We need a horizontal cable manager with a removable front cover for 19-inch racks. Our installers put a 24-port patch panel above it and a 24-port switch below. Today the cords hang across both, and nobody can trace one. It has to take all 48 cords, up to 7 mm thick, with their weight (call it 50 N) lying along the lower side. People must be able to lay in or lift out one cord without threading its plug through anything. Cords leave at either end, and some go through to the rear with the plug on, up to 20 mm across. Nothing may chafe a jacket.

It gets 2U of a standard rack (EIA-310 / IEC 60297): panel 482.6 x 88.1 mm, M6 screws in cage nuts on 465.1 x 76.2 mm centres. Keep the space behind the post faces clear, stay inside the 88.9 mm of the two units, loaded or not, and come no more than 80 mm forward because of the door. One person holds it up while driving the screws, so 1.1 kg at most. The cover goes on and comes off by hand from the aisle: under 50 N to press on, under 30 N to free. It must stay on against a 30 N straight pull and not wander more than 3 mm sideways. It's all indoors, in comms rooms.

We'll sell about 4,000 a year. A sheet-metal job shop will make it. They won't build dedicated dies or moulds for this, and their welder is fully booked.

**Design reasoning**

## What 48 cords ask for

- **Room.** 48 cords of 7 mm fill 48 × 38.5 = 1,850 mm². Loose cords need about twice that, so the channel should offer some 4,000 mm².
- **Access.** 24 cords enter from each side, and each must drop in from the front. Every entry is therefore a slot that is open at the front.
- **Weight.** 50 N lies along the lower wall. I take its centre at 31 mm from the post faces.
- **Hands.** The cover is pressed on, peeled off and tugged. Someone will also lean on the open channel.

## Guiding the cords and closing the front

| Choice | Option | Result |
| --- | --- | --- |
| Guide | Five rings on a flat plate | About 108 mm between rings, so six cords a side share each gap; no edge for a cover |
| Guide | Box with a hole for each cord | 24 holes for 20 mm plugs need 480 mm in a row; the panel is 482.6 mm wide with its screws |
| Guide | **Folded channel with slotted walls** | Cords drop in from the front; the wall edges can carry the cover |
| Cover | Screwed on | Needs a tool |
| Cover | Hinged | Hangs over a neighbour's ports when open, and adds a hinge |
| Cover | Plain hooks, slid on from one end | Needs 434 mm clear beside the rack |
| Cover | **Hooks with lead-ins, snapped on from the front** | Hand only; the walls are the spring |

The channel is one blank: back plate, ears and both walls, with no welding. All of it stands forward of the posts. The walls are 434 mm long, which leaves 15.5 mm from their ends to the screw centres for heads and a driver. They stand 2 mm inside the ears' edges, so that a wall can sag under its cords without entering the next unit. Inside, the channel measures 82.1 mm between the walls and 47.5 mm from plate to knee, or 3,900 mm². The bundle fills 47 % of that.

## Sixteen fingers, not twenty-five

One slot per port would need 25 fingers a wall, each 6.8 mm wide. I use 16 fingers and 15 slots of 11 mm. The pitch is 27.8 mm, each finger is 16.8 mm wide, and no slot needs more than two cords.

The width matters when someone leans on one tip. The finger's weakest section is where the slot's round root begins, 37.7 mm below the tip. In 1 mm steel that yields at 340 MPa, the tip takes 340 × (16.8/6) / 37.7 = 25 N. A 6.8 mm finger would take 10 N.

The slots stop 20 mm from the back, so a continuous strip ties the fingers together.

Sheet of 1.5 mm would make the fingers stronger, but the product would then weigh about 1.2 kg. At 1 mm it weighs 886 g with its coat.

## The snap

Each finger rises straight to a knee at 48.5 mm, leans in by 35° to a neck, then flares out square to its tip. The free tips measure 80.2 mm across. The lean keeps the cover's edge level with the walls, 42.05 mm from the middle line, where the limit is 44.45 mm. At 30° each tip would stand 1.25 mm further out, and the cover's edge would use up half of the 2.4 mm between.

The cover's shoulders slope at 40°. Below each, a lip leans in by 15° to a rounded nose, then a lead-in turns out by 30°.

- **Going on.** The noses stand 1.5 mm inside the free tips. Fingers, strip and back plate bend together, at an estimated 19 N/mm for a row, so a row pushes back with about 28 N.
- **Seated.** The tips spring out behind the noses but stay held in by 0.7 mm a side, or 13 N a row, so the cover does not rattle. Half a degree of error in a wall bend moves a tip by 0.55 mm, which the 0.7 mm covers.
- **Coming off.** The lead-ins stand about 3 mm clear of the leaning fingers, so a fingertip can lift a corner and peel the cover.
- **Sideways.** A tab on each of the four end fingers, 8 mm long and 0.8 mm high, enters a 10 mm slot in the cover.

## Through the back

Two openings of 155 × 27 mm pass a 20 mm plug. One long opening over the same span would leave 78 mm of the plate's length to carry the bending between the walls. The 46 mm web raises that to 124 mm.

## Steel, folds and coat

| Piece | Material | Process | What it asks of the shape |
| --- | --- | --- | --- |
| Duct | S355-class steel, 1.0 mm, bought as cold-rolled HC340LA | Laser-cut, six brake bends (flares, knees, walls), black polyester powder | Channel wider (82.1 mm) than its walls are high (63.6 mm), so the last wall can be folded; notches beside the ears |
| Cover | DC01, 0.8 mm | Laser-cut, six brake bends (noses, hooks, shoulders), same coat | Latch slots that run right through the hook bend, so they do not pull out of shape |

At 4,000 a year, laser and standard brake tools suit both pieces. The notches at the ends of the wall bends are 4 mm wide and 6.5 mm deep, from the ears' edges. They run 2 mm past the bend, so the ears do not tear as the walls are folded.

The plate twists at these notches when an end finger is pressed in. I estimate 290 MPa at their roots as the cover snaps on. DC01 could take a set there, so the duct gets the stronger steel.

Finger tips have 3 mm corners and slot roots are round. Edges are brushed while the blanks are flat.

**Bought parts:** four M6 × 15 screws, four cage nuts and four nylon washers, packed with the product. The ear slots are 13 × 6.5 mm and still pass M6 after coating.

## From blank to rack

1. Cut, brush and fold both pieces. Gauge the width across the plain tips on the first duct: 80.2 ± 0.8 mm.
2. Coat both. Try the cover on, check the four tabs and pack the kit.
3. At the rack, clip in the cage nuts and screw the duct to the posts.
4. Lay in the cords, then hook one edge of the cover and press the other home.

## Check against the brief

- **48 cords of 7 mm, laid in from the front:** met; 47 % fill, 11 mm slots.
- **Cords out at either end:** met; both ends are open over the full 82.1 × 47.5 mm, 3,900 mm² for 1,850 mm² of cords.
- **20 mm plug to the rear:** met; 27 mm openings.
- **No chafing:** to be tested on coated edges.
- **Rack fit, clear behind the posts:** met; panel 482.6 × 88.1 mm, slots on 465.1 × 76.2 mm centres, and only the screws and cage nuts reach behind the post faces.
- **Within 88.9 mm:** met when empty; 88.1 mm bare over the ears, about 88.3 mm coated. Walls level with the ears' edges would have only 0.3 mm a side left under the coat. A wall bent half a degree open, whose knee moves out by 0.4 mm, would miss by about 0.1 mm; a full bundle with the cover off, under which the lower knees sag by an estimated 1 mm, would miss by about 0.7 mm. Standing 2 mm further in, the walls and the cover's edge have 2.3 mm a side: 1.0 mm of sag + 0.4 mm of bend error = 1.4 mm, and the other 0.9 mm is for a sag beyond the estimate and for play at the rack screws. To be tested with a full bundle, cover on and cover off: the sag itself has to be measured on a loaded duct.
- **80 mm forward:** met; 70 mm.
- **1.1 kg:** met; 886 g.
- **50 N of cords:** to be tested. The wall's foot sees 50 × 31 / (434/6) = 21 MPa; the notches are the doubtful place.
- **Press on under 50 N:** to be tested. I estimate 22 N with one edge hooked first and 44 N pressed flat. Pressed flat, the tabs, which stand 0.7 mm further out than the tips, or a full bundle could take it past 50 N.
- **Free under 30 N:** to be tested; about 12 N at a corner.
- **Hold 30 N:** to be tested; about 57 N, with the tabs catching in their slots.
- **Sideways within 3 mm:** met; 2 mm in all, less the coat.

**Weak spots, still open:**

- A push of about 25 N on one bare fingertip bends that finger for good. The buyer has yet to say what push it must take; more than this needs wider fingers.
- If the walls stand half a degree open, or the cover is torn straight off a full duct, the notch roots could pass yield and take a small set. Before release the notches must be reshaped until both cases stay below 340 MPa.
- The lead-ins reach only 0.6 mm past the free tabs, which is why the tip width is gauged.
- The coat is not masked, and there is no earthing point. If the buyer's racks need every metal part bonded, which is still to be asked, the duct must get one.

design.py (build123d, millimetres) builds the pieces and their assembly, and ends with product, the parts list, where each made piece names the folder of its shop programs. Its other words: bodies: what moves as one, the first standing still; joints: a tree, each at 0 in the pose drawn; after: joints that move first; loose: taken away before the rest moves; followers: pushed along until they touch; order: each copy with the way it comes from, and how far; show: about six seconds of the product at work; stands: false if it is held, hung or bolted down; mounted: what a wall, door or bench holds; beside: lies by the product; limbs: a latch, tab or flap that bends as part of its piece; yearly: how many are made in a year; spec: the ratings, loads, sizes and flows of such a product; turn: leaves its place by turning; tools: tool points with their payload.

FILE: design.py
"""2U finger duct for a 19-inch rack, with its snap-on cover."""
from math import cos, radians, sin, tan

from build123d import *


# Both pieces are folded from sheet. Lengths along a section run on its middle line, corner to corner.
DUCT_T, COVER_T = 1, 0.8  # sheet
DUCT_STEEL = "structural steel S355"  # sold at this thickness as cold-rolled HC340LA
COVER_STEEL = "steel DC01"
DUCT_R, COVER_R = 1.5, 0.8  # inside radii of the bends
LENGTH = 434  # walls and cover
DEPTH = 70  # from the back of the plate to the face of the fitted cover

# Back plate: EIA-310 / IEC 60297 panel, 19 inch, 2U, with slots for M6 rack screws
PANEL_W, PANEL_H, EAR_R = 482.6, 88.1, 2
BOLT_X, BOLT_Y = 465.1, 76.2
BOLT_SLOT_L, BOLT_SLOT_W = 13, 6.5
WINDOW_L, WINDOW_W, WINDOW_WEB = 155, 27, 46  # cords pass to the rear
WALL_INSET = 2  # from the ears' edges to the walls: room for sag under the cords, bend error and play at the screws
RELIEF_W, RELIEF_DEPTH = 4, 6.5  # deep from the ears' edges

# Fingers: straight up to the knee, inward to the neck, then square outward to the tip
FINGERS = 16
SLOT_W, SLOT_ROOT = 11, 20
KNEE_Z = 48.5
NECK_L, NECK_ANGLE = 13, 35
FLARE_L, TIP_R = 7, 3
TAB_W, TAB_H, TAB_FLANK = 8, 0.8, 75  # latch tab on each end finger; its flanks stop the cover lengthwise

# Cover: a face and two sloping shoulders; each lip leans in to a nose that hooks the tips, then out as their lead-in
SHOULDER_ANGLE = 40
LIP_L, LIP_ANGLE = 4, 15  # the nose stands 0.8 inside the seated tips
LEAD_L, LEAD_ANGLE = 5.5, 30
LEAD_R = 2  # corners of the lead-ins, which a fingertip lifts
GRIP = 0.7  # the fitted cover holds each row of tips in by this much, more than the bends scatter
LATCH_L, LATCH_R = 10, 0.5  # slot for a tab
LATCH_ABOVE, LATCH_BELOW = 1.2, 0.6  # it runs so far past the hook's bend, into the shoulder and the lip
COVER_X, COVER_Y = -26, -118

HOOK_R = COVER_R + COVER_T / 2  # on the middle line
HOOK_BEND = 90 - SHOULDER_ANGLE + LIP_ANGLE
WALL_ROOT = DUCT_R + DUCT_T  # where a wall leaves its bend
PITCH = (LENGTH + SLOT_W) / FINGERS
FINGER_W = PITCH - SLOT_W
TAB_X = LENGTH - FINGER_W  # between the two tabs of a wall
WINDOW_X = WINDOW_L + WINDOW_WEB


def step(point, length, angle):
    """The point (y, z) of a section that lies so far from another, at an angle from +y."""
    return point[0] + length * cos(radians(angle)), point[1] + length * sin(radians(angle))


FOOT = (PANEL_H - DUCT_T) / 2 - WALL_INSET, DUCT_T / 2
KNEE = FOOT[0], KNEE_Z
NECK = step(KNEE, NECK_L, 90 + NECK_ANGLE)
TIP = step(NECK, FLARE_L, NECK_ANGLE)
DUCT_SECTION = [FOOT, KNEE, NECK, TIP]

# The cover as fitted: the outer edge of each tip bears in the inside radius of a hook
SEAT = step(step(TIP, DUCT_T / 2, NECK_ANGLE - 90), GRIP + COVER_R, 180)  # centre of that radius
HOOK = step(SEAT, HOOK_R / cos(radians(HOOK_BEND / 2)), HOOK_BEND / 2 - LIP_ANGLE)
BROW = step(HOOK, (DEPTH - COVER_T / 2 - HOOK[1]) / sin(radians(SHOULDER_ANGLE)), 180 - SHOULDER_ANGLE)
NOSE = step(HOOK, LIP_L, 270 - LIP_ANGLE)
LEAD = step(NOSE, LEAD_L, 270 + LEAD_ANGLE)
COVER_SECTION = [BROW, HOOK, NOSE, LEAD]
FITTED_Z = step(LEAD, COVER_T / 2, 180 + LEAD_ANGLE)[1]  # the lead-ins' lower edge, which is the cover's own z = 0


def folded(half, t, r):
    """Section of a folded sheet that is symmetric about y = 0, from the corners of one half."""
    with BuildSketch() as section:
        with BuildLine():
            FilletPolyline([(-y, z) for y, z in reversed(half)] + half, radius=r + t / 2)
        trace(line_width=t)
    return section.sketch


def corners_at(part, y, z):
    """The edges through the sheet at one point of the section, on both sides."""
    return part.edges().filter_by(lambda e: abs(abs(e.center().Y) - y) + abs(e.center().Z - z) < 0.01)


def make_duct():
    with BuildPart() as duct:
        # Channel
        with BuildSketch(Plane.YZ):
            add(folded(DUCT_SECTION, DUCT_T, DUCT_R))
        extrude(amount=LENGTH / 2, both=True)
        # Cord slots, and round corners on the fingers that they leave
        with BuildSketch(Plane.XZ):
            with Locations((0, SLOT_ROOT + DEPTH / 2)), GridLocations(PITCH, 0, FINGERS - 1, 1):
                SlotOverall(DEPTH, SLOT_W, rotation=90)
        extrude(amount=PANEL_H, both=True, mode=Mode.SUBTRACT)
        fillet(corners_at(duct, *TIP), TIP_R)
        # Latch tabs
        with BuildSketch(Location((0, *TIP), (NECK_ANGLE, 0, 0))):
            with Locations((0, TAB_H / 2)), GridLocations(TAB_X, 0, 2, 1):
                Trapezoid(TAB_W, TAB_H, TAB_FLANK)
        mirror(extrude(amount=DUCT_T / 2, both=True), Plane.XZ)
        # Ears
        with BuildSketch():
            RectangleRounded(PANEL_W, PANEL_H, EAR_R)
            Rectangle(LENGTH, PANEL_H, mode=Mode.SUBTRACT)
        extrude(amount=DUCT_T)
        # Rack slots, windows and bend reliefs
        with BuildSketch():
            with GridLocations(BOLT_X, BOLT_Y, 2, 2):
                SlotOverall(BOLT_SLOT_L, BOLT_SLOT_W)
            with GridLocations(WINDOW_X, 0, 2, 1):
                SlotOverall(WINDOW_L, WINDOW_W)
            with GridLocations(LENGTH + RELIEF_W, PANEL_H, 2, 2):
                SlotOverall(2 * RELIEF_DEPTH, RELIEF_W, rotation=90)
        extrude(amount=DUCT_T, mode=Mode.SUBTRACT)
    return duct.part


def make_cover():
    with BuildPart() as cover:
        # Face, shoulders, lips and lead-ins
        with BuildSketch(Plane.YZ):
            with Locations((0, -FITTED_Z)):
                add(folded(COVER_SECTION, COVER_T, COVER_R))
        extrude(amount=LENGTH / 2, both=True)
        fillet(corners_at(cover, LEAD[0], LEAD[1] - FITTED_Z), LEAD_R)
        # Latch slots, square to the shoulder and to the lip
        bend = HOOK_R * tan(radians(HOOK_BEND / 2))
        top = step(HOOK, bend + LATCH_ABOVE, 180 - SHOULDER_ANGLE)
        bottom = step(HOOK, bend + LATCH_BELOW, 270 - LIP_ANGLE)
        with BuildSketch(Plane.YZ.offset(TAB_X / 2), Plane.YZ.offset(-TAB_X / 2)):
            with Locations((0, -FITTED_Z)):
                Polygon(step(top, -COVER_T, 90 - SHOULDER_ANGLE), step(bottom, -COVER_T, -LIP_ANGLE),
                        step(bottom, LIP_L, -LIP_ANGLE), step(top, LIP_L, 90 - SHOULDER_ANGLE), align=None)
            mirror(about=Plane.YZ)
        extrude(amount=LATCH_L / 2, both=True, mode=Mode.SUBTRACT)
        fillet(cover.edges(Select.LAST).filter_by(lambda e: abs(e.length - COVER_T) < 0.001), LATCH_R)
    return cover.part


if __name__ == "__main__":
    assembly = Compound(children=[
        Location((0, 0, 0)) * make_duct(),  # Duct-1
        Location((COVER_X, COVER_Y, 0)) * make_cover(),  # Cover-1
    ])

LIFT = 80  # the hand carries the cover clear of the tips
SQUEEZE = 2.2  # degrees by which the noses turn a wall in as they pass its tabs
CORDS_Z = 31  # middle of a full bundle
WALLS = {"upper wall": 1, "lower wall": -1}  # as they lie in the rack

product = {
    "name": "2U finger duct cable manager with snap-on cover",
    "yearly": 4000,
    "pieces": {  # the paint is polyester powder
        "Duct": {"folder": "duct", "material": DUCT_STEEL, "finish": "black paint"},
        "Cover": {"folder": "cover", "material": COVER_STEEL, "finish": "black paint"},
    },
    "bodies": {"duct": ["Duct-1"], "cover": ["Cover-1"]},
    "joints": [{"name": "cover", "type": "turn-slide", "on": "duct", "moves": "cover", "loose": True,
                "at": [COVER_X / 2, COVER_Y / 2, 0], "axis": [0, 0, 1],
                "range": {"slide": [0, LIFT], "turn": [0, 180]}, "after": {"cover.slide": LIFT}}],
    "limbs": [{"name": name, "of": "Duct-1", "at": [0, side * FOOT[0], WALL_ROOT], "axis": [side, 0, 0],
               "box": [[-PANEL_W / 2, min(0, side * PANEL_H), WALL_ROOT], [PANEL_W / 2, max(0, side * PANEL_H), DEPTH]],
               "range": [0, SQUEEZE]} for name, side in WALLS.items()],
    # The lead-ins press both rows of tips in, and the tips spring back into the hooks
    "followers": [{"joint": name, "between": [name, "Cover-1"], "toward": -1} for name in WALLS],
    "order": [{"put": ["Duct-1"]}, {"put": ["Cover-1"], "from": [0, 0, 1], "travel": LIFT}],
    "show": [
        {"move": {"cover.slide": LIFT}, "seconds": 1},
        {"move": {"cover.turn": 180}, "seconds": 2},
        {"move": {"cover.slide": TIP[1] + TAB_H}, "seconds": 1},
        {"move": {"cover.slide": FITTED_Z}, "seconds": 2},
    ],
    "stands": False,
    "mounted": ["Duct-1"],  # to the rack's posts by four M6 screws in cage nuts
    "beside": ["Cover-1"],
    "spec": {
        "mates": [["Duct-1", "rack 19 2U"]],
        # The cover is freed by lifting a corner, about 12 N, and peels off; the duct itself takes a driver
        "swap": {"pull": [0, 0, 1], "grip": "Cover-1", "release": "cover", "tools": False},
        # Cords lie all along the lower wall; their weight is taken on one middle finger
        "loads": [{"on": "Duct-1", "newtons": 50, "way": [0, -1, 0], "at": [PITCH / 2, -FOOT[0], CORDS_Z]}],
        "grams": 886,  # both pieces with their coat
        "watts": 0,
    },
}
